**Kick-off: battery-powered, walk-behind vacuum cart for lifting glass**

Glazing contractors and glass workshops still move heavy panes with four people and hand suction pads. They want one operator to take a pane from storage, carry it, turn it and offer it up to a frame. Plan for 200 carts a year.

**Handling**
- Working load 500 kg. At every posture on a level floor the cart must also stand with a static 800 kg.
- Panes measure up to 2 × 3 m. The smallest routine pane is 1.8 × 1.3 m, and the whole grip must lie on it.
- Panes stand on racks with a base 150 mm high, leaning 4° away from the cart, or lie flat on open trestles 800 mm high. They are carried leaning up to 4° toward the cart.
- Set a pane upright with its centre up to 2.0 m above the floor, and adjust it 50 mm to either side with the cart standing.
- Turn the largest pane in its own plane, clear of the floor, even when gripped 100 mm off centre.

**Safety**
- EN 13155 and EN ISO 3691-1 apply. After any single hose or cup failure, the grip must still hold twice the working load on an upright pane (friction 0.5).
- If the supply fails, hold the pane for 5 minutes with an alarm, and let the operator lower it.

**Site**
- Empty, it passes a doorway 1.4 m wide and 2.3 m high. Parked length is at most 2.2 m and mass at most 1,800 kg.
- It travels at 3.5 km/h, and climbs short 5 % ramps with the pane low and upright.
- A shift is 20 panes, each carried 50 m. Charging is overnight from 230 V.
- Expect glass dust and wet panes.
- Customers' fitters must reach pumps, fuses and controls without lifting gear.

We are a plate and welding shop. We have no foundry, and 200 a year does not justify press dies or steel moulds.

---

## The worst posture is half-tipped

The cup face must go from upright to flat. I put the tilt pin 330 mm ahead of the front axle, 370 mm behind the cup face and 493 mm below its centre. The reach peaks at 53° of forward tilt: 330 + √(370² + 493²) = 946 mm. There 500 kg tips with 473 kg m, and 800 kg with 757 kg m.

Turning a 2 × 3 m pane needs the head's centre above half its diagonal, 1.80 m, plus the 100 mm off centre. The head's centre therefore travels from 768 to 2,228 mm.

## Choices that set the layout

| Question | Taken | Rejected, and why |
|---|---|---|
| Balancing the pane | Counterweight at the tail | Straddle legs must reach past 946 mm, so they run on under the upright pane at 700 mm and meet rack feet. The parked length leaves room for a tail of 1,280 mm instead |
| Lifting | 730 mm ram, doubled by two chains | A direct ram needs 1,460 mm of stroke. Shut, it stands higher than that, while the lowered carriage ends 544 mm above the floor |
| Tilting | Two 63/32 cylinders beside the arm | One gives 32.4 kN × 0.108 m = 3.5 kN m, and 3.9 is needed |
| Turning | Spur pinion, motor with brake | 490 N m at 12°/s is 103 W at the ring, or 158 W from the motor at 65 % efficiency. A worm at 40 % needs 257 W, more than the 250 W motor gives |
| Grip | Ten 300 mm cups in two circuits | Eight leave four after a failure: 1.7 times the load |

The counterweight is about 590 kg of 40 mm plate: four slabs ahead of the bulkhead, a stack in each rear corner and four plates under the deck.

## Holding glass after a failure

A cup seals on about 294 mm, so at −62 kPa, where the vacuum switches free the lift, it pulls 4.21 kN. Five cups hold 5 × 4.21 × 0.5 = 10.5 kN on an upright pane, 2.14 times the load. Each circuit has the inner and middle cups of one side and the corner cups of the other, which puts its centre only 39 mm from the head's.

Each circuit has its own pump, 8.6 L tank, grip valve and non-return valve. The valves ride on the tilt bracket, so a torn hose in the mast does not vent the cups. The stop button cuts every drive but leaves the vacuum supply on.

## Force needed and force available

| Axis | Needed | Available |
|---|---|---|
| Lift | (500 + 331 kg moving) × 9.81 = 8.2 kN | 50 mm piston at 9.5 MPa, halved: 9.3 kN |
| Tilt, at 53° | 3.0 kN m pane + 0.9 head | 4,626 mm² × 14 MPa × 0.108 m = 7.0 kN m |
| Rotation | 4.9 kN × 0.1 m = 490 N m | 0.8 N m × 256 × 0.65 × 96/17 = 750 N m |
| Side shift | 2 × 17.7 kN on the rods × 0.15 = 5.3 kN, plus own weight | 1,473 mm² × 14 MPa = 20.6 kN |
| Travel, 5 % ramp | 2,090 kg × 9.81 × 0.07 = 1.4 kN | 0.86 kN steady, 2.4 kN peak |

The structure behind these axes:

- **Ram:** the rod stands 780 mm free and buckles at about 61 kN, against 18.6 kN.
- **Mast:** the pane's moment is 4.9 kN × 1.265 m = 6.2 kN m. Shared by two channels of 68,700 mm³, that is 45 MPa from the pane alone.
- **Cross rods:** 318 mm apart and 40 mm thick. The pane alone bends one to about 160 MPa at full side shift. 42CrMo4 leaves room for the arm's own weight and the static load.
- **Tilt pin:** 18.3 kN at each end, 26 mm beyond the bush's middle, gives 76 MPa.
- **Pinion key:** at the driver's current limit its flank bears 15.2 kN / (32 × 3 mm) = 158 MPa.
- **Cup frame:** with one circuit lost, a corner cup's 981 N bends a 60 × 60 × 4 rail at its hose hole, 410 mm away, to about 32 MPa.
- **Front wheels:** 8.5 kN each at 53° with the arm centred, of which the inner 6206 bearing takes 5.5 kN.

## Made from plate, tube and bar

| Pieces | Material | Process and what it asks |
|---|---|---|
| Body, deck, shelf, arm floor, walls and lid, apron | S235, 3 to 16 mm | Laser and brake; flat blanks, few bends |
| Carriage, arm sides, tilt cheeks, ring plate | S355, 15 mm | Laser, weld, then bore in line |
| Mast channels | S355 mast section | Sawn; the 71 mm track takes stock rollers |
| Cup frame | S355 tube | Sawn, welded; ring seat milled afterwards |
| Axles, sheaves, hubs, tilt pin | C45; tiller hub S355 | Turned |
| Pinion | C45 | Turned, hobbed, teeth hardened |
| Bushes | Phosphor bronze | Turned, pressed in |
| Counterweights | S235, 40 mm | Flame-cut |
| Hood and rear cover | ABS | Vacuum-formed on a simple mould, with draft |

Welding moves plates, so the bush seats and the slewing ring's seats are cut after it.

Bought are the drive unit, wheels, castors, cylinders, power packs, chains, slewing ring, gearmotor, cups, pumps, valves and the electrical units except the relay board.

## Few lines across the mast

Feeding tilt and side shift from the chassis would take several oil hoses through 1,460 mm of lift. A small power pack inside the arm replaces them. Only two cables and two vacuum hoses cross, as hanging spirals. A two-passage rotary union feeds the frame's uprights, which serve as manifolds.

## Order of building, and service

1. Weld and coat the chassis; fit wheels, drive unit, castors and steering.
2. Load the counterweight before any weight goes on the front.
3. Fit power pack, shelf, batteries and controls from above.
4. Fit the ram, then the carriage with its arm, then the chains.
5. Hang the tilt bracket, and add frame, union and cups.
6. Fit the tiller, route the lines, test, and close the covers.

With the hood off, vacuum pumps, controller, relay box and main fuse lie open from above, with the counterweight in place. The lift's power pack is reached by lifting out the shelf.

## Check against the brief

One setting is still missing, the angle of the inclination switch on the bulkhead, and no cart may be released until it is in.

| Target | Verdict |
|---|---|
| 500 kg working, 800 kg static | To be tested: 757 kg m against an estimated 845 at 53°, and 823 with the load 100 mm off centre. That counts on the pieces' 1,590 kg; a lighter cart has less in hand, and needs more plate at the tail |
| Grip within 1.8 × 1.3 m | Met: 1,630 × 1,172 mm |
| Racks and trestles; 4° toward the cart | Met with the pane gripped at its centre: 90° forward, 5° back, and the head comes down to 768 mm for a centre at 800 on the rack. A flat 2 × 3 m pane must lie with its long side across the cart, 90 mm clear of the mast. Gripped 100 mm off centre toward the cart, it strikes the mast: open until a sensor there stops the tilting |
| Centre at 2.0 m; turn 2 × 3 m | Met: 2,228 mm |
| 50 mm sideways | Met: 60 mm |
| Turning 100 mm off centre | Met: 750 against 490 N m; ring friction to be tested |
| Twice the load after one failure | Not shown yet: by calculation 2.14 with the pane gripped at its centre, and about 5 % less at 100 mm off centre, 2.03. At −60 kPa it would be 2.07 and could fall just below 2 off centre, so the vacuum switches free the lift only at −62 kPa, after a wait of about 12 s. That little in hand hangs on the cups' true pull and the switches' tolerance, both to be tested; if they use it up, the switches must be set deeper |
| 5 minutes without supply | To be tested: depends on leakage. The alarm is the dash's sounder on a 9 V cell, which isn't in the model yet |
| Lowering without supply | Met: pull knob on the dash |
| Doorway | Met: 1,172 mm with the head turned, about 2,060 mm high |
| Parked length 2.2 m | Met: 1,980 mm, tiller upright |
| Mass 1,800 kg | Estimated at 1,400 kg; the pieces add up to 1,590. To be weighed |
| 3.5 km/h | Met forwards with the pane low and upright: 4 km/h. Low means the head's centre below 1.2 m, so a 3 m pane travels on its long side. Toward the operator it is held to 2 km/h, and with the pane raised or tilted to 1 km/h |
| 5 % ramp | Only on peak torque, so short ramps; how long the motor bears it, and braking, to be tested |
| 20 panes a shift | To be tested, on 24 V × 100 Ah = 2.4 kWh |
| Overnight charging | Met: 100 Ah at 15 A, about 7 hours plus the final stage |
| Dust and wet panes | To be tested: below a friction of 0.47, as wet glass may give, one circuit no longer holds twice the load, and more cups are needed |
| Service without lifting gear | Met on the chassis. In the arm, hoses and cables must be undone before the lid comes right off |
| EN 13155, EN ISO 3691-1 | To be assessed |

Weak spots, all of them open:

- The tiller is short. Turning the empty cart on the spot takes an estimated 300 N, so it is steered while rolling. A longer tiller or power steering must bring that down.
- Steered past 39°, with the tiller as steep as it still drives, the belly switch no longer stands out beyond the tail, and a leg 130 mm to the side meets the tail first from just over 20°. A sensor in the steering bridge, over a tongue on the yoke, therefore cuts travel toward the operator from about 20°; turns tighter than 3 m in radius work only forwards, and the buyer must still say whether that is enough.
- The cups also reach the floor, but there the wheel guards stop a deep pane from being gripped at its centre. With the arm shifted, a cup passes them by 12 mm. Whether panes must come from there is to be asked too.
- With the head tilted, the cart is for level floors only. An inclination switch on the bulkhead blocks tilting out of upright, and driving with the head tilted, where the floor slopes; its angle has still to be worked out from the weighed cart.

design.py (build123d, millimetres) builds the pieces and their assembly, and ends with product, the parts list, where each made piece names the folder of its shop programs. Its other words: bodies: what moves as one, the first standing still; joins: how the copies of a body hold; joints: a tree, each at 0 in the pose drawn; stops: copies that meet at the end of a range; loops: pins that close a linkage; couples: gears, screws, belts and cables; rolls: how it runs on the floor; springs: their two ends; cables: drawn only; order: each copy with the way it comes from, and how far; show: about six seconds of the product at work; along: threaded on before the wire is fixed; carries: the load of its use; yearly: how many are made in a year; spec: the ratings, loads, sizes and flows of such a product; drives: what moves each axis; tools: tool points with their payload. Part 1 of 5:

FILE: design.py
"""Vacuum glass lifting cart with ten cups: travel, steering, lift, side shift, tilt and rotation. The front axle is at y = 0; the cups look toward -y."""

import math
from functools import cache

from build123d import *


X, Y, Z = Vector(1, 0, 0), Vector(0, 1, 0), Vector(0, 0, 1)
SIDES = (-1, 1)
LOW = (Align.CENTER, Align.CENTER, Align.MIN)
RUN_FIT, PRESS_FIT = 0.05, 0.08

# ---- Body; outlines in side view are (y, z, corner radius) ----
BODY_HALF, BODY_FRONT, BODY_REAR, BODY_LOW, FRONT_TOP, SIDE_TOP = 415, 370, 1280, 62, 695, 815
SHELL_T, SHELL_R, SEAM_Y, SKIRT_TOP, SKIRT_R = 6, 8, 973, 272, 94
INNER_HALF = BODY_HALF - SHELL_T
SHELL_PATH = [(-BODY_HALF, SEAM_Y), (-BODY_HALF, BODY_FRONT), (BODY_HALF, BODY_FRONT), (BODY_HALF, SEAM_Y)]
SHELL_SIDE = [(360, BODY_LOW), (917, BODY_LOW), (SEAM_Y, 162), (SEAM_Y, SKIRT_TOP), (964, 570, 900), (902, SIDE_TOP, 25), (600, SIDE_TOP, 40), (392, FRONT_TOP), (360, FRONT_TOP)]
SKIRT_PATH = [(BODY_HALF, SEAM_Y), (BODY_HALF, BODY_REAR), (-BODY_HALF, BODY_REAR), (-BODY_HALF, SEAM_Y)]
SKIRT_SIDE = [(SEAM_Y, 162), (989, 190, 8), (1134, 190, 8), (1168, 82), (1300, 82), (1300, SKIRT_TOP), (SEAM_Y, SKIRT_TOP)]
VENT_ARC, VENT_PITCH, VENT_COUNT, VENT_W = [(414, 315), (470, 338), (534, 344)], 63, 5, 12
GRIP_SLOT, HOSE_WINDOW = (885, 752), (177, 120, 130, 55)
LINE_X, LINE_Y, LINE_GROOVE = 262, 387, (29, 400)  # the lines leave by a recess of the hood behind the right upright
LINES, LINE_CLAMP, LINE_SCREW, LINE_RISE, TOP_CLAMP_X, CARRIAGE_CLAMP = [(-21.5, 5), (-11, 13), (3, 12), (13.5, 6), (21, 6)], (80, 24, 26), 33, 13, 245, (167, 1910)
EARTH_AT, SLOPE_AT, DRAIN_D, FLOOR_DRAIN, DECK_DRAIN = (-260, 620), (280, 620), 20, (370, 630), (200, 935)
COVER_SLOT, SLOT_LID, SLOT_SCREW = 66, (112, 175, 3), (45, -78)  # the rear cover slides off past the tiller by this slot
HOOD_SCREWS, COVER_SCREWS = [(605, 790), (850, 790)], [(928, 340), (928, 600)]
FLOOR_T, BULKHEAD_Y, BULKHEAD_T, BULKHEAD_TOP, DECK_T = 16, 900, 10, 690, 15
FLOOR_TOP, DECK_LOW = BODY_LOW + FLOOR_T, SKIRT_TOP - DECK_T
SKIN_GAP, SKIN_T, SKIN_HALF, SKIN_EDGE, SKIN_DRAFT, HOOD_TOP, SHOULDER_X = 1.5, 4, INNER_HALF - 1, 28, 3, 840, (302, 330)
HOOD_SHOULDER = [(BODY_FRONT + 1, 660), (BODY_FRONT + 5, 732, 30), (590, HOOD_TOP + 5, 120), (940, HOOD_TOP)]
HOOD_MIDDLE = [(BODY_FRONT + 1, 660), (BODY_FRONT + 5, 732, 40), (590, HOOD_TOP - 14, 450), (940, HOOD_TOP)]
COVER_SIDE, COVER_CORNER = [(1272, 230), (1218, 770, 50), (1100, 826, 200), (860, HOOD_TOP + 2)], 95
BAND_FRONT, BAND_REAR, BAND_TOP, BAND_EDGE, BAND_DRAFT = 960, 1276, 368, 40, 1  # the raised band round the rear cover's foot
SEAL, SEAL_X = (336, 30, 8), 204  # a lap under the seam between hood and rear cover

# ---- Legs and front wheels ----
LEG_X, LEG_T, GUARD_X, GUARD_T, GUARD_LIP, LEG_TOP = 298, 15, 440, 4, 24, 320
GUARD_PATH = [(220, BODY_LOW), (220, 338), (122, 436), (-122, 436), (-225, 336), (-225, BODY_LOW)]
LEG_OUT = LEG_X + LEG_T
LEG_COVER_PATH = [(100, BODY_LOW), (100, LEG_TOP), (0, LEG_TOP)]
TYRE_R, TYRE_W, TYRE_X, RIM_R, RIM_PCD, TREAD_BLOCKS = 190, 110, 378, 114, 164, 30
AXLE_D, AXLE_PCD, AXLE_SCREWS, AXLE_FLANGE, AXLE_SHOULDER, AXLE_END = 30, 84, 6, 12, 32, 118
WHEEL_BEARING = (AXLE_D, 62, 16)  # 6206-2RS
HUB_START, HUB_L, HUB_D, HUB_FLANGE, WHEEL_PCD, WHEEL_SCREWS, DISC_T = 29, 98, 78, (36, 48, 150), 115, 5, 6
WHEEL_FLOAT = 0.3
WHEEL_BEARINGS = (AXLE_SHOULDER, AXLE_END - WHEEL_FLOAT - WHEEL_BEARING[2])
HUB_SEATS = (WHEEL_BEARINGS[0] + WHEEL_BEARING[2] - HUB_START, WHEEL_BEARINGS[1] - HUB_START)

# ---- Mast and lift ----
MAST_DEPTH, MAST_FLANGE, MAST_WALL, MAST_TOP = 103, 50, 16, 2015
MAST_Y = BODY_FRONT - MAST_DEPTH / 2
FOOT_Y, FOOT_T = (245, 420), 20
CROSSBAR_Z, CROSSBAR_H, CROSSBAR_T, EAR_T, EAR_L = 1015, 98, 20, 12, 66
TOP_BAR, TOP_BAR_Z, TOP_END_T = (80, 50, 5, 8), 1943, 4
RAM_Y, RAM_D, RAM_BORE, RAM_ROD, RAM_TOP = 315, 60, 50, 35, 1125
FOOT_HOLE, FOOT_SINK = 13.5, 27  # for ISO 10642 M12
CHAIN_X, CHAIN_R, CHAIN_D, SHEAVE_Z, CROSSHEAD_D, CROSSHEAD_FLAT, CROSSHEAD_SEAT = 89, 40, 12, 1880, 50, 18, 48
SHEAVE_BEARING, SHEAVE_W, SHEAVE_LIP, SHEAVE_D = (25, 52, 20.6), 30, 4, 88  # 3205-2RS
SHEAVE_IN = CHAIN_X - SHEAVE_W / 2
LUG_T, LUG_HOLE, MAST_LUG_Z, CARRIAGE_LUG_Z, ANCHOR_EYE = 15, 15, 1000, 1540, 58
CLAMP_Z, CLAMP_X = 1000, RAM_D / 2 + 4
LIFT = (-1410, 50)
CARRIAGE_LOW, CARRIAGE_H, CARRIAGE_Y, CARRIAGE_X, PLATE_T = BODY_LOW - LIFT[0], 482, (150, 356), 228, 15
ROLLER_Z, ROLLER_D, ROLLER_PIN, ROLLER_STUD, ROLLER_X = (1510, 1900), 70.1, 30, 33, (12, 35)
CARRIAGE_BAR_Y, CARRIAGE_BARS = RAM_Y - CHAIN_R - LUG_HOLE, (CARRIAGE_LOW + 45, CARRIAGE_LOW + CARRIAGE_H - 45)
STOP_SIZE, STOP_SCREW = (68, 30, 20), 18
STOP_Z = ROLLER_Z[1] + ROLLER_D / 2 + LIFT[1] + STOP_SIZE[1] / 2
SENSOR_X, SENSOR_Y, SENSOR_HOLES, LIFT_SENSOR = CARRIAGE_X + 7, CARRIAGE_Y[1] + 2, (385, 405), (12, 58, 14)  # lift and creep sensor look at the carriage's rear edges, clear of the mast's flanges
PROXIMITY, CREEP_AT = (12, 36), (-SENSOR_X, SENSOR_Y, 500)  # M12 x 1; the creep sensor sees the carriage in the lowest 440 mm of its lift

# ---- Arm and tilt bracket; outlines are about the tilt pin ----
ROD_Y, ROD_Z, PIN_D, SHIFT = 200, (1547, 1865), 40, 60
SLEEVE_D, SLEEVE_HALF, BUSH_D, BUSH_L, BUSH_FLANGE = 65, 155, 48, 30, (60, 5)
BUSH_BORE, ROD_GROOVE = PIN_D + 0.2, (34, 8.2)  # pressed in, the bore closes by 0.04 and leaves room for the loaded rod's slope of 6 mrad; the set screws seat in the grooves
PIVOT_Y, PIVOT_Z, TILT = -330, 1685, (-5, 90)
ARM_X, ARM_LOW, ARM_TOP, ARM_BOX, ARM_WALL_T, ARM_FLOOR_T, LID_T = 135, -81, 110, (45, 482), 12, 8, 3
ARM_EYES = [(ROD_Y - PIVOT_Y, z - PIVOT_Z) for z in ROD_Z]
EYE_R = 42
ARM_SIDE = [(ARM_LOW, ARM_LOW, 80), (ARM_EYES[0][0] - EYE_R, ARM_LOW, 20), (ARM_EYES[0][0] - EYE_R, ARM_EYES[0][1] - EYE_R, 40), (ARM_EYES[0][0] + EYE_R, ARM_EYES[0][1] - EYE_R, 40),
            (ARM_EYES[1][0] + EYE_R, ARM_EYES[1][1] + EYE_R, 40), (450, ARM_EYES[1][1] + EYE_R, 40), (338, ARM_TOP, 40), (ARM_LOW, ARM_TOP, 80)]
LID_SCREW_X, ARM_PUMP_AT, ARM_PUMP_HOLES, ARM_BOX_AT, ARM_BOX_HOLES = 110, (-55, 265), (-40, 40), (75, 265), (-70, 70)
ARM_GLANDS, ARM_DRAINS, DRIVER_AT, DRIVER_EAR = (-54, -18, 18, 54), [(s * 115, u) for s in SIDES for u in (75, 452)], (75, 412), 42
SHIFT_Z, SHIFT_LUG_X, SHIFT_LUG_T, SHIFT_BARREL, SHIFT_PORTS, SHIFT_PORT_H = 1940, 60, 20, 190, (30, 170), 43
SHIFT_BORE, SHIFT_ROD = 50, 25
CYLINDER_X, CYLINDER_EYE_W, STUD_D, STUD_ROOT, STUD_COLLAR, CYLINDER_FOOT, LEVER, LEVER_ANGLE = 196, 28, 30, 36, 46, (442, 140), 109, 40
# The tilt cylinder, 63/32 x 160, is 370 long when shut: its weld-on ball eyes GF 30 (outside, and centre to base), then base, piston and gland
TILT_BORE, TILT_ROD, TILT_WALL, TILT_STROKE, TILT_EYE, TILT_BASE, TILT_PISTON, TILT_GLAND = 63, 32, 5, 160, (65, 51), 14, 38, 45
OIL_PORT, OIL_BOSS, HOSE_END_L = (14, 12, 1.5), 22, 34  # M14 x 1.5, 12 deep
CHEEK_X, APRON_T = SLEEVE_HALF + BUSH_FLANGE[1] + 1, 6
STUD_SEAT = CYLINDER_X - CYLINDER_EYE_W / 2 - 0.5
KEEPER_T, KEEPER_DROP, KEEPER_SCREW, PIN_GROOVE = 6, 33, 22, 32
RING_PLATE_U, APRON_KNEE, APRON_TOP, CHEEK_R = -180, (-110, 150), 310, 51
VALVE_AT, VALVE_EAR, VALVE_PORT, TILT_SWITCH_AT, TILT_SWITCH_EAR = (-75, 270), 68, 38, (120, 105), 24
APRON_LEAD = (-70, 118)  # where the red lead enters the apron: across, and up its slope


def lever_pin(tilt):
    return LEVER * math.sin(math.radians(LEVER_ANGLE - tilt)), LEVER * math.cos(math.radians(LEVER_ANGLE - tilt))


CYLINDER_SHUT, CYLINDER_L, CYLINDER_OPEN = (math.dist(CYLINDER_FOOT, lever_pin(a)) for a in (TILT[0], 0, TILT[1]))

# ---- Head ----
HEAD_Z, FRAME_Y, TUBE = 2178, -645, (60, 60, 4, 8)
FRAME_BACK, FRAME_MID, HALF_TUBE = FRAME_Y + TUBE[0], FRAME_Y + TUBE[0] / 2, TUBE[0] / 2
RAIL_Z, UPRIGHT_X, RUNG_X, STUB_X, END_X, ROW_Z, BAR_END, SPARE_HOLE = 215, 216, 477, 235, 665, 436, 520, 333
CLAMP_T, CLAMP_SIZE, CLAMP_HOLES = 8, 100, (35, 38)
RAIL_HALF, RUNG_HALF = END_X - HALF_TUBE - CLAMP_T, RAIL_Z - HALF_TUBE
CENTRE_T, OPENING, RING_PCD, RING_SCREWS, BAR_ANGLE, BAR_T = 12, 200, 328, 18, 50, 3
MODULE, RING_TEETH, PINION_TEETH, BACKLASH, PINION_W, PINION_HUB, MOTOR_SHAFT, KEY = 4, 96, 17, 0.2, 32, (48, 12), 25, (8, 7, 40)
PINION_Z = MODULE * (RING_TEETH + PINION_TEETH) / 2
INNER_PCD, INNER_SCREWS, RACE_D, RING_H, MOTOR_HOLES, MOTOR_PILOT = 240, 12, 286, 52, 44, 80  # the pinion comes out through the pilot with its motor
RING_PLATE_Y, SHROUD_T, SHROUD_R, SHROUD_H, SHROUD_OPEN = PIVOT_Y + RING_PLATE_U, 3, 215, 42, 24
GEAR_LID_Z, GEAR_LID_POSTS = 35, [(s * x, z) for x, z in ((20, 270), (120, -165)) for s in SIDES]
RING_Y = RING_PLATE_Y - PLATE_T - SHROUD_T
# The slewing ring is centred in a recess of the ring plate and on a spigot of the centre plate; both seats are milled after welding and left bare
RING_RECESS, RING_SPIGOT, RING_FIT, CENTRE_Y = 2, 3, 0.1, FRAME_BACK + 1
HOOD_FOOT = (SHROUD_R * math.sin(math.radians(SHROUD_OPEN)), SHROUD_R * math.cos(math.radians(SHROUD_OPEN)))
PINION_HOOD_PATH = [(HOOD_FOOT[0] + 2, HOOD_FOOT[1] + 1), (48, 282), (-48, 282), (-HOOD_FOOT[0] - 2, HOOD_FOOT[1] + 1)]
UNION_PCD, STAY_UNION, STAY_PLATE, UNION_PORTS, STAY_BUFFER = 40, (-6, -22), (-132, -156), (16, 16), 15
CUP_D, CUP_Y, CUP_DEPTH, CUP_PORT, CUP_SCREW, HOLDER_T, HOLDER_L = 300, -700, 35, 62, 38, 4, 120
CUP_BACK = CUP_Y + CUP_DEPTH
HOLDER_REACH = FRAME_MID - CUP_BACK
HOLDER_PATH = [(-HALF_TUBE - HOLDER_T, HOLDER_REACH + 18), (-HALF_TUBE - HOLDER_T, 0), (HALF_TUBE + HOLDER_T, 0), (HALF_TUBE + HOLDER_T, HOLDER_REACH + 18)]
# Each cup: x, height above the head's centre, and the side on which its port lies
CUPS = [(-END_X, ROW_Z, -1), (-STUB_X, ROW_Z, -1), (STUB_X, ROW_Z, -1), (END_X, ROW_Z, 1), (-END_X, 0, -1), (END_X, 0, 1),
        (-END_X, -ROW_Z, -1), (-STUB_X, -ROW_Z, 1), (STUB_X, -ROW_Z, -1), (END_X, -ROW_Z, 1)]
PORT_D, PORT_AHEAD, UPRIGHT_PORT = 10, 10, 45  # ports are M10 x 1
DRAIN_Z, HOSE_HOLE, RAIL_HOLES = 170, 12, (-255, 590)  # the uprights' drain plugs, and the holes by which a hose runs through each rail
HOSE_SLOT = (163, 155, 16, 30)  # in the centre plate: x, z, width, length
TEE_CUPS = [(-STUB_X, ROW_Z), (END_X, ROW_Z), (STUB_X, -ROW_Z), (-END_X, -ROW_Z)]  # a tee on these leads on to a further cup
CUP_VALVE_L = 28

# ---- Drive, steering and tiller ----
STEER_Y, DRIVE_R, DRIVE_W, STEER_PCD, STEER_SCREWS, STEER_RING_H, DRIVE_PCD = 1060, 125, 80, 276, 6, 28, 80
YOKE_T, YOKE_R, YOKE_HALF, YOKE_W, YOKE_LOW, YOKE_TOP, YOKE_SCREW = 8, 10, 108, 80, 305, 680, (22, 325)
MOTOR_LOW, MOTOR_H = 345, 245
YOKE_PATH = [(YOKE_HALF, YOKE_LOW), (YOKE_HALF, YOKE_TOP), (-YOKE_HALF, YOKE_TOP), (-YOKE_HALF, YOKE_LOW)]
BRIDGE_TOP, BRIDGE_W, BRIDGE_T, BRIDGE_R, BRIDGE_SCREWS = 712, 300, 12, 20, [(x, z) for x in (-130, 130) for z in (612, 648)]
FLANGE_BOLT, FLANGE_T, STEER_STOP, ARM_FUSE_X = 72, 15, (65, -18), 90
STEER_TONGUE, STEER_EYE = (66, 77, 6), 102  # the steering sensor looks down on the yoke's tongue up to about 20 degrees to either side
BRIDGE_PATH = [(STEER_Y + 130, BRIDGE_TOP), (BULKHEAD_Y, BRIDGE_TOP), (BULKHEAD_Y, 592)]
# The dash stays on the chassis, and its six units look through windows of the rear cover
DASH_Y, DASH_Z, DASH_T, DASH_HALF, DASH_SCREW, DASH_X, DASH_WINDOW, PANEL_D, PANEL_L = 1216, 672, 3, 160, (110, 1175), (-135, -81, -27, 27, 81, 135), 38, 22, 30
DASH_PATH = [(DASH_Y, DASH_Z - 30), (DASH_Y, BRIDGE_TOP + DASH_T), (DASH_SCREW[1] - 15, BRIDGE_TOP + DASH_T)]
COLUMN_D, COLUMN_BORE, COLUMN_TOP, TILLER_HUB = 40, 22, 860, (60, 55)
COLUMN_KEY, COLUMN_KEYSEAT, COLUMN_FLAT, HUB_KEYWAY_TO, HUB_SCREW = (12, 8, 45), 5, (1, 20), COLUMN_D / 2 + 3.3, (8, 8)  # DIN 6885; one set screw bears on the key and one on the flat
FORK_T, FORK_HALF, TILLER_Z, TILLER_PIN, TILLER_T, TILLER_HALF, TILLER_DEEP, TILLER_L, TILLER_FOLD = 6, 39, 920, 16, 4, 32, 25, 240, 75
FORK_PATH = [(-FORK_HALF, TILLER_Z - COLUMN_TOP + 25), (-FORK_HALF, 0), (FORK_HALF, 0), (FORK_HALF, TILLER_Z - COLUMN_TOP + 25)]
FORK_DEEP, TILLER_HEEL, STRUT_HOLE = 42, 45, 10.5
TILLER_PATH = [(-TILLER_HALF, TILLER_HEEL), (-TILLER_HALF, -TILLER_DEEP), (TILLER_HALF, -TILLER_DEEP), (TILLER_HALF, TILLER_HEEL)]
STRUT_FOOT, STRUT_TOP, SPACER_D, SPACER_WALL, SPACER_L = (30, -25.1), (8, 160), 14, 1.5, 21.5  # about the tiller pin; the foot's spacers stop the tiller both upright and folded
STRUT_L = math.dist(STRUT_FOOT, STRUT_TOP)
STRUT_STROKE = STRUT_L - math.dist(STRUT_FOOT, tuple(Vector(*STRUT_TOP).rotate(Axis.Z, -TILLER_FOLD))[:2])
TILLER_SENSOR, HEEL_FRONT = (-15, -33), [(-4, -TILLER_DEEP), (17, -43, 4)]  # about the tiller pin; the heel covers it from 37 to 63 degrees, where the belly button stands behind the tail
SENSOR_SINK = 0.5  # the tiller sensor's face lies half a turn inside the fork, where the tiller can't rub it
GRIP_Z, GRIP_SCREW, GRIP_BUTTONS = 1107, (13, 1140), [(66, 84), (86, 74)]
CASTOR_AT, CASTOR_R, CASTOR_RIM, CASTOR_TRAIL, CASTOR_HOLES = (340, 1050), 75, 56, 50, (45, 45)
CASTOR_PIVOT, CASTOR_SWING, CASTOR_STOP, CASTOR_SPRING = (-35, 120), 6, 50, (22, 161, 205)  # the swing arm lets the wheel rise 9 mm
STOP_BUTTON, STOP_EARS, KNOB_SHANK = (-98, 955), 42, 26

# ---- What the covers hide ----
SLAB, SLAB_Y, SLAB_COUNT, TIE_X, TRAY_T, TRAY_HALF = (790, 220, 40), 775, 4, 365, 3, 345
# Most of the counterweight lies behind the drive wheel: a stack in each rear corner, and one under the deck
CORNER_WEIGHT, CORNER_COUNT, CORNER_RODS, CORNER_ROD_L = [(170, 1030, 10), (392, 1030, 10), (386, 1216, 88), (170, 1216, 10)], 11, [(205, 1180), (350, 1060)], 480
TAIL_FRONT, TAIL_GAP, TAIL_COUNT, TAIL_SCREW, DRIVE_SWEEP, CASTOR_SWEEP = 1100, 3, 4, (145, 1225), 148, 135
TANK, TANK_HALF, TANK_END_T, TANK_Y = (100, 150, 4, 8), 330, 6, 55  # two reserves of 8.6 L lie under the batteries
SLAB_TOP = FLOOR_TOP + SLAB_COUNT * SLAB[2]
TANK_Z = SLAB_TOP + TANK_END_T + TANK[1] / 2
BATTERY, BATTERY_X, POLE_AT, CLAMP_BAR_T = (330, 172, 215), 165.2, (130, 55), 6
BATTERY_WALL, BATTERY_PAD = BATTERY_X + BATTERY[0] / 2 - 2, 4  # the pads take up the batteries' tolerance
TRAY_Z = TANK_Z + TANK[1] / 2
BATTERY_TOP = TRAY_Z + TRAY_T + BATTERY[2]
TRAY_PATH = [(-90, 30), (-90, 0), (90, 0), (90, 30)]
PACK_Y, PACK_HOLES, PACK_AXIS, PACK_VALVE_TOP, LIFT_PORT = 500, (30, 88), 115, 214, (62, 10, 28)
# All that needs service lies open from above once the hood is off: the oil filler, the pumps, the controller and the relay box on a shelf, and the main fuse and contactor on the battery bar
SHELF_Y, SHELF_Z, SHELF_T, SHELF_HALF, LEDGE, LEDGE_L, SHELF_SCREW = 555, 584, 3, 405, (40, 6), 180, (387, 60)
SHELF_PATH = [(125, -28), (125, 0), (-125, 0), (-125, -28)]
FILLER_X, FILLER_NECK, FILLER_CAP, FILLER_TOP = -335, 32, (40, 20), SHELF_Z + 35
CONTROLLER_X, PUMP_X, BOARD_X, CONTACTOR_X, FUSE_X, RECEIVER_AT = -208, (-65, 35), 215, -112, -245, (120, 1078)  # the charger hangs under the controller, and the receiver stands on the steering bridge
UNIT_EAR, CONTROLLER_EAR, ISOLATOR_EAR, CONTACTOR_EAR, FUSE_EAR, RECEIVER_EAR = 92, 88, 42, 40, 45, 68  # half the distance between a unit's two screws
HORN_AT, HORN_EAR, HORN_D, HORN_H = (-100, 1078), 48, 70, 36  # on the steering bridge
CONTROLLER_STUDS, CLINCH = (-50, -17, 17, 50), {4: (5.4, 7.9, 2), 6: (8.7, 11, 4)}  # a clinch nut's hole, body and height
BOARD, BOARD_CORNER, BOARD_HOLES, STANDOFF_L = (210, 130, 1.6), 3, [(x, y) for x in (-99, 0, 99) for y in (-59, 59)], 12
SHELF_NUTS = [(x, s * ear) for x, ear in ((CONTROLLER_X, CONTROLLER_EAR), *((x, UNIT_EAR) for x in PUMP_X)) for s in SIDES]
CHARGER_NUTS, BOX_NUTS = [(CONTROLLER_X + s * UNIT_EAR, 0) for s in SIDES], [(BOARD_X + x, y) for x, y in BOARD_HOLES]
BAR_SCREWS = [x + s * ear for x, ear in ((CONTACTOR_X, CONTACTOR_EAR), (FUSE_X, FUSE_EAR)) for s in SIDES]
BOX, BOX_WALL, BOX_SCREWS, ENTRY_OUT = (240, 200, 78), 3, (113, 93), 64
# Each plug's place on the board, and its lead's diameter
BOARD_PLUGS = {"supply": (82, -56, 7), "dash": (56.5, -56, 6), "controller": (22.5, -56, 7), "receiver": (-50, -56, 8), "slope": (-70, -56, 5),
               "arm": (-50, 56, 12), "lift": (15.5, 56, 6), "limit": (34.5, 56, 5), "creep": (53.5, 56, 5), "left pump": (70, 56, 5), "right pump": (84, 56, 5)}


# ======== Sketches and features ========

def outline(points):
    """A face inside straight lines; a third number rounds that corner."""
    ends = []
    for before, here, after in zip(points[-1:] + points[:-1], points, points[1:] + points[:1]):
        p, radius = Vector(*here[:2]), here[2] if len(here) > 2 else 0
        a, b = ((Vector(*q[:2]) - p).normalized() for q in (before, after))
        half = math.radians(a.get_angle(b)) / 2
        ends.append((p + a * radius / math.tan(half), p + (a + b).normalized() * (radius / math.sin(half) - radius), p + b * radius / math.tan(half)) if radius else (p, None, p))
    return joined(ends)


def belted(circles):
    """A face whose edge runs counter-clockwise round circles (x, y, radius); radius 0 is a corner."""
    normals = []
    for a, b in zip(circles, circles[1:] + circles[:1]):
        way = Vector(b[0] - a[0], b[1] - a[1])
        normals.append(math.atan2(way.Y, way.X) - math.acos((a[2] - b[2]) / way.length))
    ends = []
    for (x, y, radius), start, end in zip(circles, normals[-1:] + normals[:-1], normals):
        a, mid, b = (Vector(x + radius * math.cos(t), y + radius * math.sin(t)) for t in (start, start + (end - start) % math.tau / 2, end))
        ends.append((a, mid if radius else None, b))
    return joined(ends)


def joined(corners):
    edges = []
    for (a, mid, b), (following, _, _) in zip(corners, corners[1:] + corners[:1]):
        if mid is not None:
            edges.append(Edge.make_three_point_arc(a, mid, b))
        if (following - b).length > 1e-6:
            edges.append(Edge.make_line(b, following))
    face = Face(Wire(edges))
    return face if face.normal_at().Z > 0 else -face


def beside(path, gap):
    """The open path moved to its left by gap."""
    lefts = [Z.cross(Vector(*b[:2]) - Vector(*a[:2])).normalized() for a, b in zip(path, path[1:])]
    moved = [Vector(*p[:2]) + (a + b) * gap / (1 + a.dot(b)) for p, a, b in zip(path, lefts[:1] + lefts, lefts + lefts[-1:])]
    return [(q.X, q.Y, *(r - gap for r in p[2:])) for p, q in zip(path, moved)]


def bent(path, thickness, radius):
    """The section of a strip that is bent to the left along its outer path, with that inside radius."""
    outer = [path[0], *((*p, radius + thickness) for p in path[1:-1]), path[-1]]
    return outline(outer + beside(outer, thickness)[::-1])


def oblong(width, height, radius=0, x=0, y=0):
    return outline([(x + a * width / 2, y + b * height / 2, radius) for a, b in ((-1, -1), (1, -1), (1, 1), (-1, 1))])


def band(r0, r1, z0, z1):
    return [(r0, z0), (r1, z0), (r1, z1), (r0, z1)]


def polar(diameter, count, start=0):
    return [(diameter / 2 * math.cos(a), diameter / 2 * math.sin(a)) for a in (math.radians(start + 360 * k / count) for k in range(count))]


def corners(x, y):
    return [(a * x, b * y) for a in SIDES for b in SIDES]


def at(x=0, y=0, z=0, way=Z, across=None):
    """A place whose z points along way. Along X the sketch is the side view; along -Y it is the front view."""
    return Location(Plane((x, y, z), x_dir=across or (Y if abs(way.X) > 0.9 else X), z_dir=way))


def holes(diameter, points):
    with Locations(*points):
        Hole(diameter / 2)


def peg(diameter, length, place=Location(), mode=Mode.ADD):
    with Locations(place):
        Cylinder(diameter / 2, length, align=LOW, mode=mode)


def drill(diameter, depth, *places):
    with Locations(*places):
        Cylinder(diameter / 2, depth, align=LOW, mode=Mode.SUBTRACT)


def tap(diameter, depth, pitch, *places):
    """A blind thread, with its core hole three pitches deeper and the drill's point."""
    core, floor = (diameter - pitch) / 2, depth + 3 * pitch
    for place in places:
        add(place * Solid.revolve(Plane.XZ * outline([(0, 0), (diameter / 2, 0), (diameter / 2, depth), (core, depth), (core, floor), (0, floor + 0.6 * core)]), 360, Axis.Z), mode=Mode.SUBTRACT)


def block(width, depth, height, radius=0, x=0, y=0, z=0, mode=Mode.ADD):
    extrude(Pos(0, 0, z) * oblong(width, depth, radius, x, y), height, mode=mode)


def turn(profile, mode=Mode.ADD):
    """Revolves (radius, z) about Z."""
    revolve(Plane.XZ * outline(profile), Axis.Z, mode=mode)


def side_view(face, mode=Mode.INTERSECT):
    extrude(Plane.YZ * face, 500, both=True, mode=mode)


def hexagon(flats, height, z=0):
    extrude(Pos(0, 0, z) * outline(polar(flats / math.cos(math.pi / 6), 6)), height)


def box_tube(section, start, end):
    width, height, wall, radius = section
    block(width, height, end - start, radius, z=start)
    block(width - 2 * wall, height - 2 * wall, end - start, radius - wall, z=start, mode=Mode.SUBTRACT)


def gear(teeth):
    """Involute teeth of 20 degrees, the first one on +X."""
    pitch = MODULE * teeth / 2
    base, root, tip = pitch * math.cos(math.radians(20)), pitch - 1.25 * MODULE, pitch + MODULE
    roll = lambda r: math.tan(a := math.acos(min(base / r, 1))) - a
    half = lambda r: (math.pi * MODULE / 2 - BACKLASH) / (2 * pitch) + roll(pitch) - roll(r)
    spot = lambda r, a: Vector(r * math.cos(a), r * math.sin(a))
    start, edges = max(base, root), []
    radii = [start + (tip - start) * f for f in (0, 0.1, 0.3, 0.6, 1)]
    for k in range(teeth):
        a, step = math.tau * k / teeth, math.tau / teeth
        for s in SIDES:
            flank = [spot(r, a + s * half(r)) for r in radii]
            edges.append(Edge.make_spline(flank) if base > root else Edge.make_three_point_arc(flank[0], flank[3], flank[4]))
            if base > root:
                edges.append(Edge.make_line(spot(root, a + s * half(start)), flank[0]))
        edges.append(Edge.make_three_point_arc(spot(tip, a - half(tip)), spot(tip, a), spot(tip, a + half(tip))))
        edges.append(Edge.make_three_point_arc(spot(root, a + half(start)), spot(root, a + step / 2), spot(root, a + step - half(start))))
    face = Face(Wire(edges))
    return face if face.normal_at().Z > 0 else -face


# ======== Chassis ========

def make_body_shell():
    with BuildPart() as p:
        extrude(bent(SHELL_PATH, SHELL_T, SHELL_R), SIDE_TOP)
        side_view(outline(SHELL_SIDE))
        with BuildSketch(Plane.YZ):
            with Locations(*[(0, k * VENT_PITCH) for k in range(VENT_COUNT)]):
                SlotArc(Edge.make_three_point_arc(*VENT_ARC), VENT_W)
            with Locations(GRIP_SLOT):
                SlotOverall(50, 10, rotation=104)
            with Locations(*HOOD_SCREWS, *COVER_SCREWS):
                Circle(3.5)
        extrude(amount=BODY_HALF, both=True, mode=Mode.SUBTRACT)
        with BuildSketch(Plane.XZ.offset(-BODY_FRONT)):
            with Locations(HOSE_WINDOW[:2]):
                RectangleRounded(*HOSE_WINDOW[2:], 5)
        extrude(amount=-SHELL_T, mode=Mode.SUBTRACT)
        drill(PROXIMITY[0], PROXIMITY[1], at(*CREEP_AT, Y))
    return p.part


def make_rear_skirt():
    with BuildPart() as p:
        extrude(bent(SKIRT_PATH, SHELL_T, SKIRT_R), SKIRT_TOP)
        side_view(outline(SKIRT_SIDE))
    return p.part


def make_mast_foot():
    with BuildPart() as p:
        block(2 * LEG_OUT, FOOT_Y[1] - FOOT_Y[0], FOOT_T, 5, y=sum(FOOT_Y) / 2 - RAM_Y)
        holes(FOOT_HOLE, [(0, 0)])
        turn([(0, 0), (FOOT_SINK / 2, 0), (0, FOOT_SINK / 2)], Mode.SUBTRACT)
    return p.part


def make_floor_plate():
    front, rear = BODY_FRONT + SHELL_T, BULKHEAD_Y - BULKHEAD_T
    with BuildPart() as p:
        extrude(outline([(-INNER_HALF, front, SHELL_R + 2), (INNER_HALF, front, SHELL_R + 2), (INNER_HALF, rear), (-INNER_HALF, rear)]), FLOOR_T)
        holes(16, [(s * TIE_X, SLAB_Y) for s in SIDES])
        holes(10, [(x, PACK_Y + y) for x, y in corners(*PACK_HOLES)])
        holes(DRAIN_D, [(s * FLOOR_DRAIN[0], FLOOR_DRAIN[1]) for s in SIDES])
    return p.part


def make_bulkhead():
    with BuildPart() as p:
        block(2 * INNER_HALF, BULKHEAD_TOP - BODY_LOW, BULKHEAD_T, y=(BULKHEAD_TOP + BODY_LOW) / 2)
        holes(10, BRIDGE_SCREWS)
        holes(6, [EARTH_AT, *[(SLOPE_AT[0] + s * TILT_SWITCH_EAR, SLOPE_AT[1]) for s in SIDES]])
    return p.part


def make_edge_trim():
    with BuildPart() as p:
        block(BULKHEAD_T + 4, 14, 240, 2, y=-5, z=-120)
        block(BULKHEAD_T - 0.4, 12, 240, y=-6, z=-120, mode=Mode.SUBTRACT)
    return p.part


def make_earth_lug():
    with BuildPart() as p:
        extrude(belted([(0, 0, 6), (12, 0, 2.6)]), 1)
        peg(5, 11, at(9, 0, 2.6, X))
        holes(6.4, [(0, 0)])
    return p.part


def make_rear_deck():
    front, rear = BULKHEAD_Y - STEER_Y, BODY_REAR - SHELL_T - STEER_Y
    with BuildPart() as p:
        extrude(outline([(-INNER_HALF, front), (INNER_HALF, front), (INNER_HALF, rear, SKIRT_R + 1), (-INNER_HALF, rear, SKIRT_R + 1)]), DECK_T)
        holes(252, [(0, 0)])
        holes(10, polar(STEER_PCD, STEER_SCREWS))
        holes(10, [(s * CASTOR_AT[0] + x, CASTOR_AT[1] - STEER_Y + y) for s in SIDES for x, y in corners(*CASTOR_HOLES)])
        holes(16, [(s * x, y - STEER_Y) for s in SIDES for x, y in (*CORNER_RODS, TAIL_SCREW)])
        holes(DRAIN_D, [(s * DECK_DRAIN[0], DECK_DRAIN[1] - STEER_Y) for s in SIDES])
    return p.part


def make_shelf_ledge():
    leg, wall = LEDGE
    with BuildPart() as p:
        extrude(outline([(0, 0), (leg, 0), (leg, wall), (wall, wall), (wall, leg), (0, leg)]), LEDGE_L / 2, both=True)
        drill(6, wall, *[at(INNER_HALF - SHELF_SCREW[0], 0, s * SHELF_SCREW[1], Y) for s in SIDES])
    return p.part


def make_leg_plate():
    with BuildPart() as p:
        extrude(outline([(BODY_FRONT, BODY_LOW), (BODY_FRONT, LEG_TOP), (GUARD_PATH[0][0], LEG_TOP), *((*q, 2 * GUARD_T) for q in GUARD_PATH[1:-1]), GUARD_PATH[-1]]), LEG_T)
        holes(40.3, [(0, TYRE_R)])
        holes(10, [(y, TYRE_R + z) for y, z in polar(AXLE_PCD, AXLE_SCREWS)])
    return p.part


def make_wheel_guard():
    with BuildPart() as p:
        extrude(bent(GUARD_PATH, GUARD_T, GUARD_T), GUARD_X - GUARD_T - LEG_OUT)
    return p.part


def make_guard_rim():
    lip, front = beside(GUARD_PATH, GUARD_LIP), GUARD_PATH[-1][0] + 10
    with BuildPart() as p:
        extrude(outline([GUARD_PATH[0], *((*q, 2 * GUARD_T) for q in GUARD_PATH[1:-1]), GUARD_PATH[-1], (front, BODY_LOW), (front, 312, 10), *((*q, 10) for q in lip[3:0:-1]), lip[0]]), GUARD_T)
    return p.part


def make_leg_cover():
    with BuildPart() as p:
        extrude(bent(LEG_COVER_PATH, GUARD_T, 10), (BODY_FRONT - GUARD_PATH[0][0]) / 2, both=True)
    return p.part


def make_mast_channel():
    half = MAST_DEPTH / 2
    with BuildPart() as p:
        block(MAST_DEPTH, MAST_FLANGE, MAST_TOP - BODY_LOW, y=MAST_FLANGE / 2)
        block(2 * (half - MAST_WALL), MAST_FLANGE, MAST_TOP - BODY_LOW, y=MAST_FLANGE / 2 + MAST_WALL, mode=Mode.SUBTRACT)
        drill(11, MAST_WALL, *[at(s * STOP_SCREW, 0, STOP_Z - BODY_LOW, Y) for s in SIDES])
    return p.part


def make_mast_crossbar():
    with BuildPart() as p:
        block(2 * (LEG_X + EAR_T), CROSSBAR_H, CROSSBAR_T)
        holes(9, [(s * CLAMP_X, CLAMP_Z - CROSSBAR_Z) for s in SIDES])
        holes(5, [(LINE_X + s * LINE_SCREW, 0) for s in SIDES])
    return p.part


def make_crossbar_ear():
    with BuildPart() as p:
        extrude(outline([(0, -CROSSBAR_H / 2), (0, CROSSBAR_H / 2), (-EAR_L, CROSSBAR_H / 2, 6), (-EAR_L, -CROSSBAR_H / 2, 6)]), EAR_T)
    return p.part


def make_ram_saddle():
    with BuildPart() as p:
        block(50, BODY_FRONT - RAM_Y - 20, LUG_T, y=(BODY_FRONT - RAM_Y + 20) / 2)
        holes(RAM_D, [(0, 0)])
    return p.part


def make_chain_lug():
    with BuildPart() as p:
        extrude(outline([(-22, -LUG_HOLE), (22, -LUG_HOLE), (22, 21, 12), (-22, 21, 12)]), LUG_T)
        holes(13, [(0, 0)])
    return p.part


def make_top_bar():
    with BuildPart() as p:
        box_tube(TOP_BAR, TOP_END_T - LEG_X, LEG_X - TOP_END_T)
        drill(5, TOP_BAR[2], *[at(y - BODY_FRONT - TOP_BAR[0] / 2, TOP_BAR[1] / 2, SENSOR_X, -Y) for y in SENSOR_HOLES])
        drill(5, TOP_BAR[2], *[at(TOP_BAR[0] / 2, 0, TOP_CLAMP_X + s * LINE_SCREW, -X) for s in SIDES])
    return p.part


def make_top_bar_end():
    with BuildPart() as p:
        block(TOP_BAR[0], TOP_BAR[1], TOP_END_T, TOP_BAR[3])
    return p.part


def make_mast_stop():
    with BuildPart() as p:
        block(*STOP_SIZE, 3)
        holes(10, [(s * STOP_SCREW, 0) for s in SIDES])
    return p.part


def drafted_sides(solid, inset, origin, pull):
    """Cuts both sides to the skin's width at origin, leaning in along pull."""
    lean = math.radians(SKIN_DRAFT)
    for s in SIDES:
        solid = solid.split(Plane(origin + X * s * (SKIN_HALF - inset), z_dir=X * s * math.cos(lean) + pull * math.sin(lean)), Keep.BOTTOM)
    return solid


@cache
def hood_form(inset):
    """The hood as a full body, inset from its outside, and longer than it is trimmed: two faceted shoulders and a curved middle."""
    def section(path, x):
        line = beside(path[::-1], inset)
        return (Plane.YZ.offset(x) * outline([*line, (line[0][0], line[-1][1])])).outer_wire()
    stations = [(HOOD_SHOULDER, BODY_HALF), (HOOD_SHOULDER, SHOULDER_X[1] + inset / 5), (HOOD_MIDDLE, SHOULDER_X[0] + inset / 5)]
    solid = Solid.make_loft([section(path, -x) for path, x in stations] + [section(path, x) for path, x in stations[::-1]], ruled=True)
    solid = drafted_sides(solid, inset, Z * FRONT_TOP, Z)
    box = solid.bounding_box()
    rim = [e for e in solid.edges() if min(abs(v.X) for v in e.vertices()) > SHOULDER_X[1] + 30 and abs(e.center().X) > 100 and e.center().Z > box.min.Z + 5 and e.center().Y < box.max.Y - 5]
    half, back = LINE_GROOVE[0] + inset, LINE_GROOVE[1] + inset
    recess = [oblong(2 * (half + flare), 2 * (back + flare - BODY_FRONT + 20), 10 + inset + flare, LINE_X, BODY_FRONT - 20).outer_wire().moved(Pos(0, 0, FRONT_TOP + rise))
              for rise in (-50, 100) for flare in [rise * math.tan(math.radians(SKIN_DRAFT))]]
    whole = solid.fillet(SKIN_EDGE - inset, rim)
    solid = (whole - Solid.make_loft(recess, ruled=True)).solid()
    lip = [e for e in solid.edges() if abs(e.center().X - LINE_X) < half + 6 and e.center().Y < back + 6 and e.center().Z > box.min.Z + 5 and whole.shell().distance_to(e.center()) < 0.01 and e.length < 2 * half + 30]
    return solid.fillet(SKIN_T + 4 - inset, lip)


def make_hood():
    with BuildPart() as p:
        add(hood_form(0))
        block(2 * BODY_HALF, BULKHEAD_Y - BODY_FRONT, 200, y=(BULKHEAD_Y + BODY_FRONT) / 2, z=FRONT_TOP + SKIN_GAP, mode=Mode.INTERSECT)
        add(hood_form(SKIN_T), mode=Mode.SUBTRACT)
        drill(9, 30, *[at(s * BODY_HALF, y, z, -s * X) for s in SIDES for y, z in HOOD_SCREWS])
    return p.part


def cover_band(inset, low):
    """The band grows out of the cover's sides behind the steel shell, and runs round its tail."""
    lean, front, rear = math.radians(BAND_DRAFT), BAND_FRONT - 30, BAND_REAR - inset
    half = SKIN_HALF - inset - (BAND_FRONT - BULKHEAD_Y) * math.tan(math.radians(SKIN_DRAFT))
    plan = [(half - (y - BAND_FRONT) * math.tan(lean), y, radius) for y, radius in ((front, 0), (rear, COVER_CORNER - inset))]
    solid = Solid.extrude(Pos(0, 0, low) * outline([*plan, *((-x, y, radius) for x, y, radius in plan[::-1])]), Z * 200)
    solid = solid.split(Plane((0, BAND_FRONT, BAND_TOP - inset), z_dir=(0, math.sin(lean), math.cos(lean))), Keep.BOTTOM)
    return solid.fillet(BAND_EDGE - inset, [e for e in solid.edges() if e.center().Z > BAND_TOP - 20 and e.center().Y > BAND_FRONT])


@cache
def cover_form(inset):
    """The rear cover as a full body, inset from its outside, and longer than it is trimmed."""
    line = beside(COVER_SIDE, inset)
    solid = Solid.extrude(Plane.YZ.offset(-BODY_HALF) * outline([*((y, z) for y, z, *_ in line[:2]), *line[2:], (line[-1][0], line[0][1])]), X * 2 * BODY_HALF)
    solid = drafted_sides(solid, inset, Y * BULKHEAD_Y, Y)
    upright = [e for e in solid.edges() if e.center().Y > 1200 and 400 < e.center().Z < 600]
    solid = solid.fillet(COVER_CORNER - inset, upright)
    solid = solid.fillet(SKIN_EDGE - inset, [e for e in solid.edges() if e.center().Z > 700 and e.center().Y > BULKHEAD_Y and (abs(e.center().X) > 100 or e.center().Y > 1200)])
    return (solid + cover_band(inset, line[0][1])).solid()


COVER_RISE = (Vector(0, *COVER_SIDE[3]) - Vector(0, *COVER_SIDE[2][:2])).normalized()
COVER_TOP = at(*Vector(0, *COVER_SIDE[3]) + COVER_RISE * (STEER_Y - COVER_SIDE[3][0]) / COVER_RISE.Y, COVER_RISE.cross(X))
SLOT_SCREWS = [COVER_TOP * Pos(s * SLOT_SCREW[0], SLOT_SCREW[1]) for s in SIDES]
SEALS = [COVER_TOP * Pos(s * SEAL_X, (BULKHEAD_Y - STEER_Y) / -COVER_RISE.Y, -SKIN_T - SEAL[2]) for s in SIDES]


def make_rear_cover():
    with BuildPart() as p:
        add(cover_form(0))
        block(2 * BODY_HALF, BODY_REAR - BULKHEAD_Y, 700, y=(BODY_REAR + BULKHEAD_Y) / 2 + SKIN_GAP, z=SKIRT_TOP + SKIN_GAP, mode=Mode.INTERSECT)
        add(cover_form(SKIN_T), mode=Mode.SUBTRACT)
        drill(9, 30, *[at(s * BODY_HALF, y, z, -s * X) for s in SIDES for y, z in COVER_SCREWS])
        extrude(Pos(0, 0, 800) * belted([(0, BULKHEAD_Y, COVER_SLOT / 2), (0, STEER_Y, COVER_SLOT / 2)]), 60, mode=Mode.SUBTRACT)
        drill(5, 20, *[place * Pos(0, 0, -10) for place in SLOT_SCREWS])
        drill(KNOB_SHANK + 4, 60, at(*STOP_BUTTON, 800))
        drill(DASH_WINDOW, 30, *[at(x, DASH_Y, DASH_Z, Y) for x in DASH_X])
    return p.part


def make_slot_lid():
    with BuildPart() as p:
        block(*SLOT_LID, 5, y=-SLOT_LID[1] / 2)
        holes(COVER_SLOT, [(0, 0)])
        holes(4.5, [(s * SLOT_SCREW[0], SLOT_SCREW[1]) for s in SIDES])
    return p.part


def make_seam_seal():
    with BuildPart() as p:
        block(*SEAL)
    return p.part


def make_dash_plate():
    with BuildPart() as p:
        extrude(bent(DASH_PATH, DASH_T, DASH_T), DASH_HALF, both=True)
        drill(PANEL_D + 0.5, DASH_T, *[at(DASH_Y, DASH_Z, x, -X) for x in DASH_X])
        drill(6.6, DASH_T, *[at(DASH_SCREW[1], BRIDGE_TOP, s * DASH_SCREW[0], Y) for s in SIDES])
    return p.part


def panel_unit(height, edge):
    """A unit for a 22 mm hole, with its head on z = 0."""
    turn([(0, -PANEL_L), (PANEL_D / 2, -PANEL_L), (PANEL_D / 2, 0), (17, 0), (17, 3), (15, 3), (15, height, edge), (0, height)])


def make_charge_inlet():
    with BuildPart() as p:
        panel_unit(14, 2)
    return p.part


def make_key_switch():  # with its key
    with BuildPart() as p:
        panel_unit(14, 1)
        extrude(Plane.YZ * belted([(0, 14, 4), (0, 30, 11)]), 1.2, both=True)
    return p.part


def make_battery_gauge():
    with BuildPart() as p:
        panel_unit(15, 1)
        block(20, 10, 1, 1, z=14, mode=Mode.SUBTRACT)
    return p.part


def make_grip_lamp():
    with BuildPart() as p:
        panel_unit(28, 12)
    return p.part


def make_alarm_sounder():
    with BuildPart() as p:
        panel_unit(24, 3)
        drill(3, 4, *[at(x, y, 20) for x, y in polar(14, 6)])
    return p.part


def make_lowering_knob():  # pulled, it opens the lowering valve by a Bowden cable; let go, the valve's spring shuts it
    with BuildPart() as p:
        panel_unit(12, 1)
        turn([(0, 12), (5, 12), (5, 32), (15, 36, 2), (15, 45, 3), (0, 45)])
    return p.part


def make_inlet_nut():
    with BuildPart() as p:
        hexagon(30, 6)
        holes(PANEL_D, [(0, 0)])
    return p.part


# ======== Front wheels ========

AXLE_PROFILE = [(19.5, -10), (20, -9.5), (20, 0), (55, 0), (55, AXLE_FLANGE), (19, AXLE_FLANGE), (19, AXLE_SHOULDER), (AXLE_D / 2, AXLE_SHOULDER), (AXLE_D / 2, AXLE_END - 1), (AXLE_D / 2 - 1, AXLE_END)]
HUB_OUTSIDE = [(HUB_D / 2 - 1, 0), (HUB_D / 2, 1), (HUB_D / 2, HUB_FLANGE[0]), (HUB_FLANGE[2] / 2, HUB_FLANGE[0]), (HUB_FLANGE[2] / 2, HUB_FLANGE[1]), (HUB_D / 2, HUB_FLANGE[1]), (HUB_D / 2, HUB_L - 1), (HUB_D / 2 - 1, HUB_L)]
HUB_SEAT = (WHEEL_BEARING[1] - 0.03) / 2  # N7

HUB_INSIDE = [(32, 0), (HUB_SEAT, 1), (HUB_SEAT, HUB_SEATS[0]), (28, HUB_SEATS[0]), (28, HUB_SEATS[1]), (HUB_SEAT, HUB_SEATS[1]), (HUB_SEAT, HUB_L - 1), (32, HUB_L)]


def make_stub_axle():
    with BuildPart() as p:
        turn([(0, -10), *AXLE_PROFILE, (0, AXLE_END)])
        holes(11, polar(AXLE_PCD, AXLE_SCREWS))
        tap(12, 26, 1.75, at(z=AXLE_END, way=-Z))
    return p.part


def make_wheel_hub():
    with BuildPart() as p:
        turn(HUB_OUTSIDE + HUB_INSIDE[::-1])
        holes(12, polar(WHEEL_PCD, WHEEL_SCREWS))
    return p.part


def make_front_tyre():  # solid tyre 15 x 4.5-8
    half = TYRE_W / 2
    with BuildPart() as p:
        grooves = [q for z in (-16, 16) for q in ((TYRE_R, z - 3), (TYRE_R - 6, z - 3), (TYRE_R - 6, z + 3), (TYRE_R, z + 3))]
        turn([(RIM_R, 8 - half), (RIM_R + 20, -half, 20), (TYRE_R - 25, -half, 30), (TYRE_R, 7 - half, 10), *grooves, (TYRE_R, half - 7, 10), (TYRE_R - 25, half, 30), (RIM_R + 20, half, 20), (RIM_R, half - 8)])
        for s in SIDES:
            with Locations((0, 0, s * (half - 12))), PolarLocations(TYRE_R, TREAD_BLOCKS, start_angle=6 + 3 * s):
                Box(26, 15, 36, mode=Mode.SUBTRACT)
    return p.part


def make_front_rim():
    seat, half = LEG_OUT + HUB_START + HUB_FLANGE[1] - TYRE_X, TYRE_W / 2 - 6
    with BuildPart() as p:
        turn([(HUB_D / 2 + 0.2, seat), (RIM_R - 12, seat), (RIM_R - 12, -half + 6), (RIM_R - 6, -half), (RIM_R, -half), (RIM_R, half), (RIM_R - 6, half, 3), (RIM_R - 16, seat + DISC_T, 8), (HUB_D / 2 + 0.2, seat + DISC_T)])
        holes(13, polar(WHEEL_PCD, WHEEL_SCREWS))
        holes(22, polar(RIM_PCD, WHEEL_SCREWS, 36))
        holes(8, polar(RIM_PCD, WHEEL_SCREWS))
    return p.part


def make_rim_bolt():
    with BuildPart() as p:
        hexagon(FLATS[8], 5.3)
        peg(8, DISC_T, at(way=-Z))
    return p.part


# ======== Drive unit, castors and steering; the unit's origin is on the floor under its axis ========

def make_steering_ring():
    with BuildPart() as p:
        turn([(125.05, 0), (150, 0), (150, STEER_RING_H), (125.05, STEER_RING_H), (125.05, 19.05), (129.05, 19.05), (129.05, 10.95), (125.05, 10.95)])
        holes(11, polar(STEER_PCD, STEER_SCREWS))
    return p.part


def make_drive_gearbox():
    with BuildPart() as p:
        turn([(r, SKIRT_TOP + z) for r, z in ((0, 2), (125, 2), (125, 11), (129, 11), (129, 19), (125, 19), (125, 30), (88, 30), (88, 73), (0, 73))])
        block(2 * (YOKE_HALF - YOKE_T), YOKE_W, 43, z=SKIRT_TOP + 30)
        extrude(Plane.YZ.offset(-104) * belted([(0, DRIVE_R, 66), (50, SKIRT_TOP + 2, 0), (-50, SKIRT_TOP + 2, 0)]), 56)
        drill(50.06, 40, at(-48, 0, DRIVE_R, -X))
        drill(62, 10.1, at(-78, 0, DRIVE_R, -X))
        drill(10, 25, *[at(s * (YOKE_HALF - YOKE_T), y * YOKE_SCREW[0], YOKE_SCREW[1], -s * X) for s, y in corners(1, 1)])
    return p.part


def make_drive_shaft():
    with BuildPart() as p:
        turn([(0, -88.05), (30, -88.05), (30, -78.05), (25, -78.05), (25, -47), (55, -47), (55, -27), (25, -27), (25, -16), (24, -15), (0, -15)])
        holes(10, polar(DRIVE_PCD, 5))
    return p.part


def make_drive_wheel():  # the tread is crowned, so that it turns lightly on the spot
    half, crown, lean = DRIVE_W / 2, 200, math.radians(6)
    apex = DRIVE_R + crown * (1 / math.cos(lean) - 1)
    shoulder = apex - half * math.tan(lean)
    with BuildPart() as p:
        turn([(25.1, -27), (90, -27), (90, -half), (shoulder, -half, 8), (apex, 0, crown), (shoulder, half, 8), (90, half), (86, -15, 8), (25.1, -15)])
        holes(11, polar(DRIVE_PCD, 5))
    return p.part


def make_traction_motor():
    with BuildPart() as p:
        turn([(0, 0), (86, 0), (86, 25), (80, 25), (80, 215), (86, 215), (86, MOTOR_H, 6), (0, MOTOR_H)])
        block(70, 30, 50, 6, y=90, z=150)
    return p.part


def make_motor_brake():
    with BuildPart() as p:
        turn([(0, 0), (64, 0), (64, 10), (58, 10), (58, 14), (64, 14), (64, 42, 4), (22, 42), (22, 52), (0, 52)])
    return p.part


def make_castor_plate():  # the castor's origin is on the floor under its swivel
    with BuildPart() as p:
        block(110, 120, 8, 10, z=DECK_LOW - 8)
        turn([(r, DECK_LOW - z) for r, z in ((0, 8), (38, 8), (38, 16), (12, 16), (12, 30.1), (20, 30.1), (20, 36), (0, 36))])
        drill(11, 8, *[at(x, y, DECK_LOW - 8) for x, y in corners(*CASTOR_HOLES)])
    return p.part


def make_castor_fork():
    (y, z), top, half_swing = CASTOR_PIVOT, CASTOR_SPRING[2], math.radians(CASTOR_SWING / 2)
    with BuildPart() as p:
        turn([(r, DECK_LOW - drop) for r, drop in ((12.05, 16.05), (40, 16.05), (40, 44), (0, 44), (0, 37), (21, 37), (21, 30.05), (12.05, 30.05))])
        block(71, 96, DECK_LOW - 44 - top, 3, y=-7, z=top)
        for x in (-35.5, 29.5):
            extrude(Plane.YZ.offset(x) * belted([(y, z, 16), (30, top, 0), (y - 16, top, 0)]), 6)
        peg(12, 71, at(-35.5, y, z, X))
        peg(24, 5, at(0, CASTOR_SPRING[0], top, -Z))
        drill(10.04 + 2 * CASTOR_STOP * math.sin(half_swing), 71, at(-35.5, y - CASTOR_STOP * math.sin(half_swing), z + CASTOR_STOP * math.cos(half_swing), X))
    return p.part


def make_castor_arm():  # its stop pin plays in the fork's holes
    (y, z), (seat_y, seat_z, _) = CASTOR_PIVOT, CASTOR_SPRING
    with BuildPart() as p:
        for x in (-29.3, 23):
            extrude(Plane.YZ.offset(x) * belted([(y, z, 13), (CASTOR_TRAIL, CASTOR_R, 20), (seat_y + 20, seat_z, 0), (y, z + CASTOR_STOP, 10)]), 6.3)
        block(46, 40, 6, y=seat_y, z=seat_z - 6)
        peg(24, 5, at(0, seat_y, seat_z))
        drill(20, 71, at(-35.5, CASTOR_TRAIL, CASTOR_R, X))
        peg(10, 71, at(-35.5, y, z + CASTOR_STOP, X))
        drill(12.06, 71, at(-35.5, y, z, X))
    return p.part


def make_castor_axle():  # a sleeve on a bolt, with head and nut
    with BuildPart() as p:
        peg(20, 58.6, at(z=-29.3))
        for z in (-36.3, 29.3):
            hexagon(22, 7, z)
    return p.part


def make_castor_hub():
    with BuildPart() as p:
        turn([(10.05, -22.5), (22, -22.5), (24, -4), (50, -4), (52, -20), (CASTOR_RIM, -20), (CASTOR_RIM, 20), (52, 20), (50, 4), (24, 4), (22, 22.5), (10.05, 22.5)])
    return p.part


def make_castor_wheel():
    with BuildPart() as p:
        turn([(CASTOR_RIM, -20), (CASTOR_R, -20, 6), (CASTOR_R, 20, 6), (CASTOR_RIM, 20)])
    return p.part


def make_steering_yoke():
    with BuildPart() as p:
        extrude(bent(YOKE_PATH, YOKE_T, YOKE_R), YOKE_W / 2, both=True)
        drill(11, 2 * YOKE_HALF, *[at(-YOKE_HALF, YOKE_SCREW[1], s * YOKE_SCREW[0], X) for s in SIDES])
        drill(COLUMN_BORE, YOKE_T, at(0, YOKE_TOP, 0, -Y))
    return p.part


def make_steering_tongue():  # the origin is on the steering axis
    with BuildPart() as p:
        block(*STEER_TONGUE, 4, y=-33 - STEER_TONGUE[1] / 2)
    return p.part


def make_steering_finger():
    with BuildPart() as p:
        peg(62, LUG_T)
        block(20, 80, LUG_T, 3, y=40)
        holes(COLUMN_D + 0.3, [(0, 0)])
    return p.part


COLUMN_PROFILE = [(COLUMN_D / 2 - RUN_FIT / 2, 0), (COLUMN_D / 2 - RUN_FIT / 2, COLUMN_TOP - YOKE_TOP - 1), (COLUMN_D / 2 - 1, COLUMN_TOP - YOKE_TOP)]
HUB_MIDDLE, KEYSEAT_X, FLAT_Y = COLUMN_TOP - TILLER_HUB[1] / 2, COLUMN_D / 2 - COLUMN_KEYSEAT, COLUMN_D / 2 - COLUMN_FLAT[0]
KEYSEAT_W = COLUMN_KEY[0] - 0.04  # P9


def make_steering_column():
    with BuildPart() as p:
        turn([(COLUMN_BORE / 2, 0), *COLUMN_PROFILE, (COLUMN_BORE / 2, COLUMN_TOP - YOKE_TOP)])
        extrude(Plane.YZ.offset(KEYSEAT_X) * oblong(KEYSEAT_W, COLUMN_KEY[2], 5.9, y=HUB_MIDDLE - YOKE_TOP), COLUMN_KEYSEAT, mode=Mode.SUBTRACT)
        block(COLUMN_D, 2 * COLUMN_FLAT[0], COLUMN_FLAT[1], y=COLUMN_D / 2, z=HUB_MIDDLE - YOKE_TOP - COLUMN_FLAT[1] / 2, mode=Mode.SUBTRACT)
    return p.part
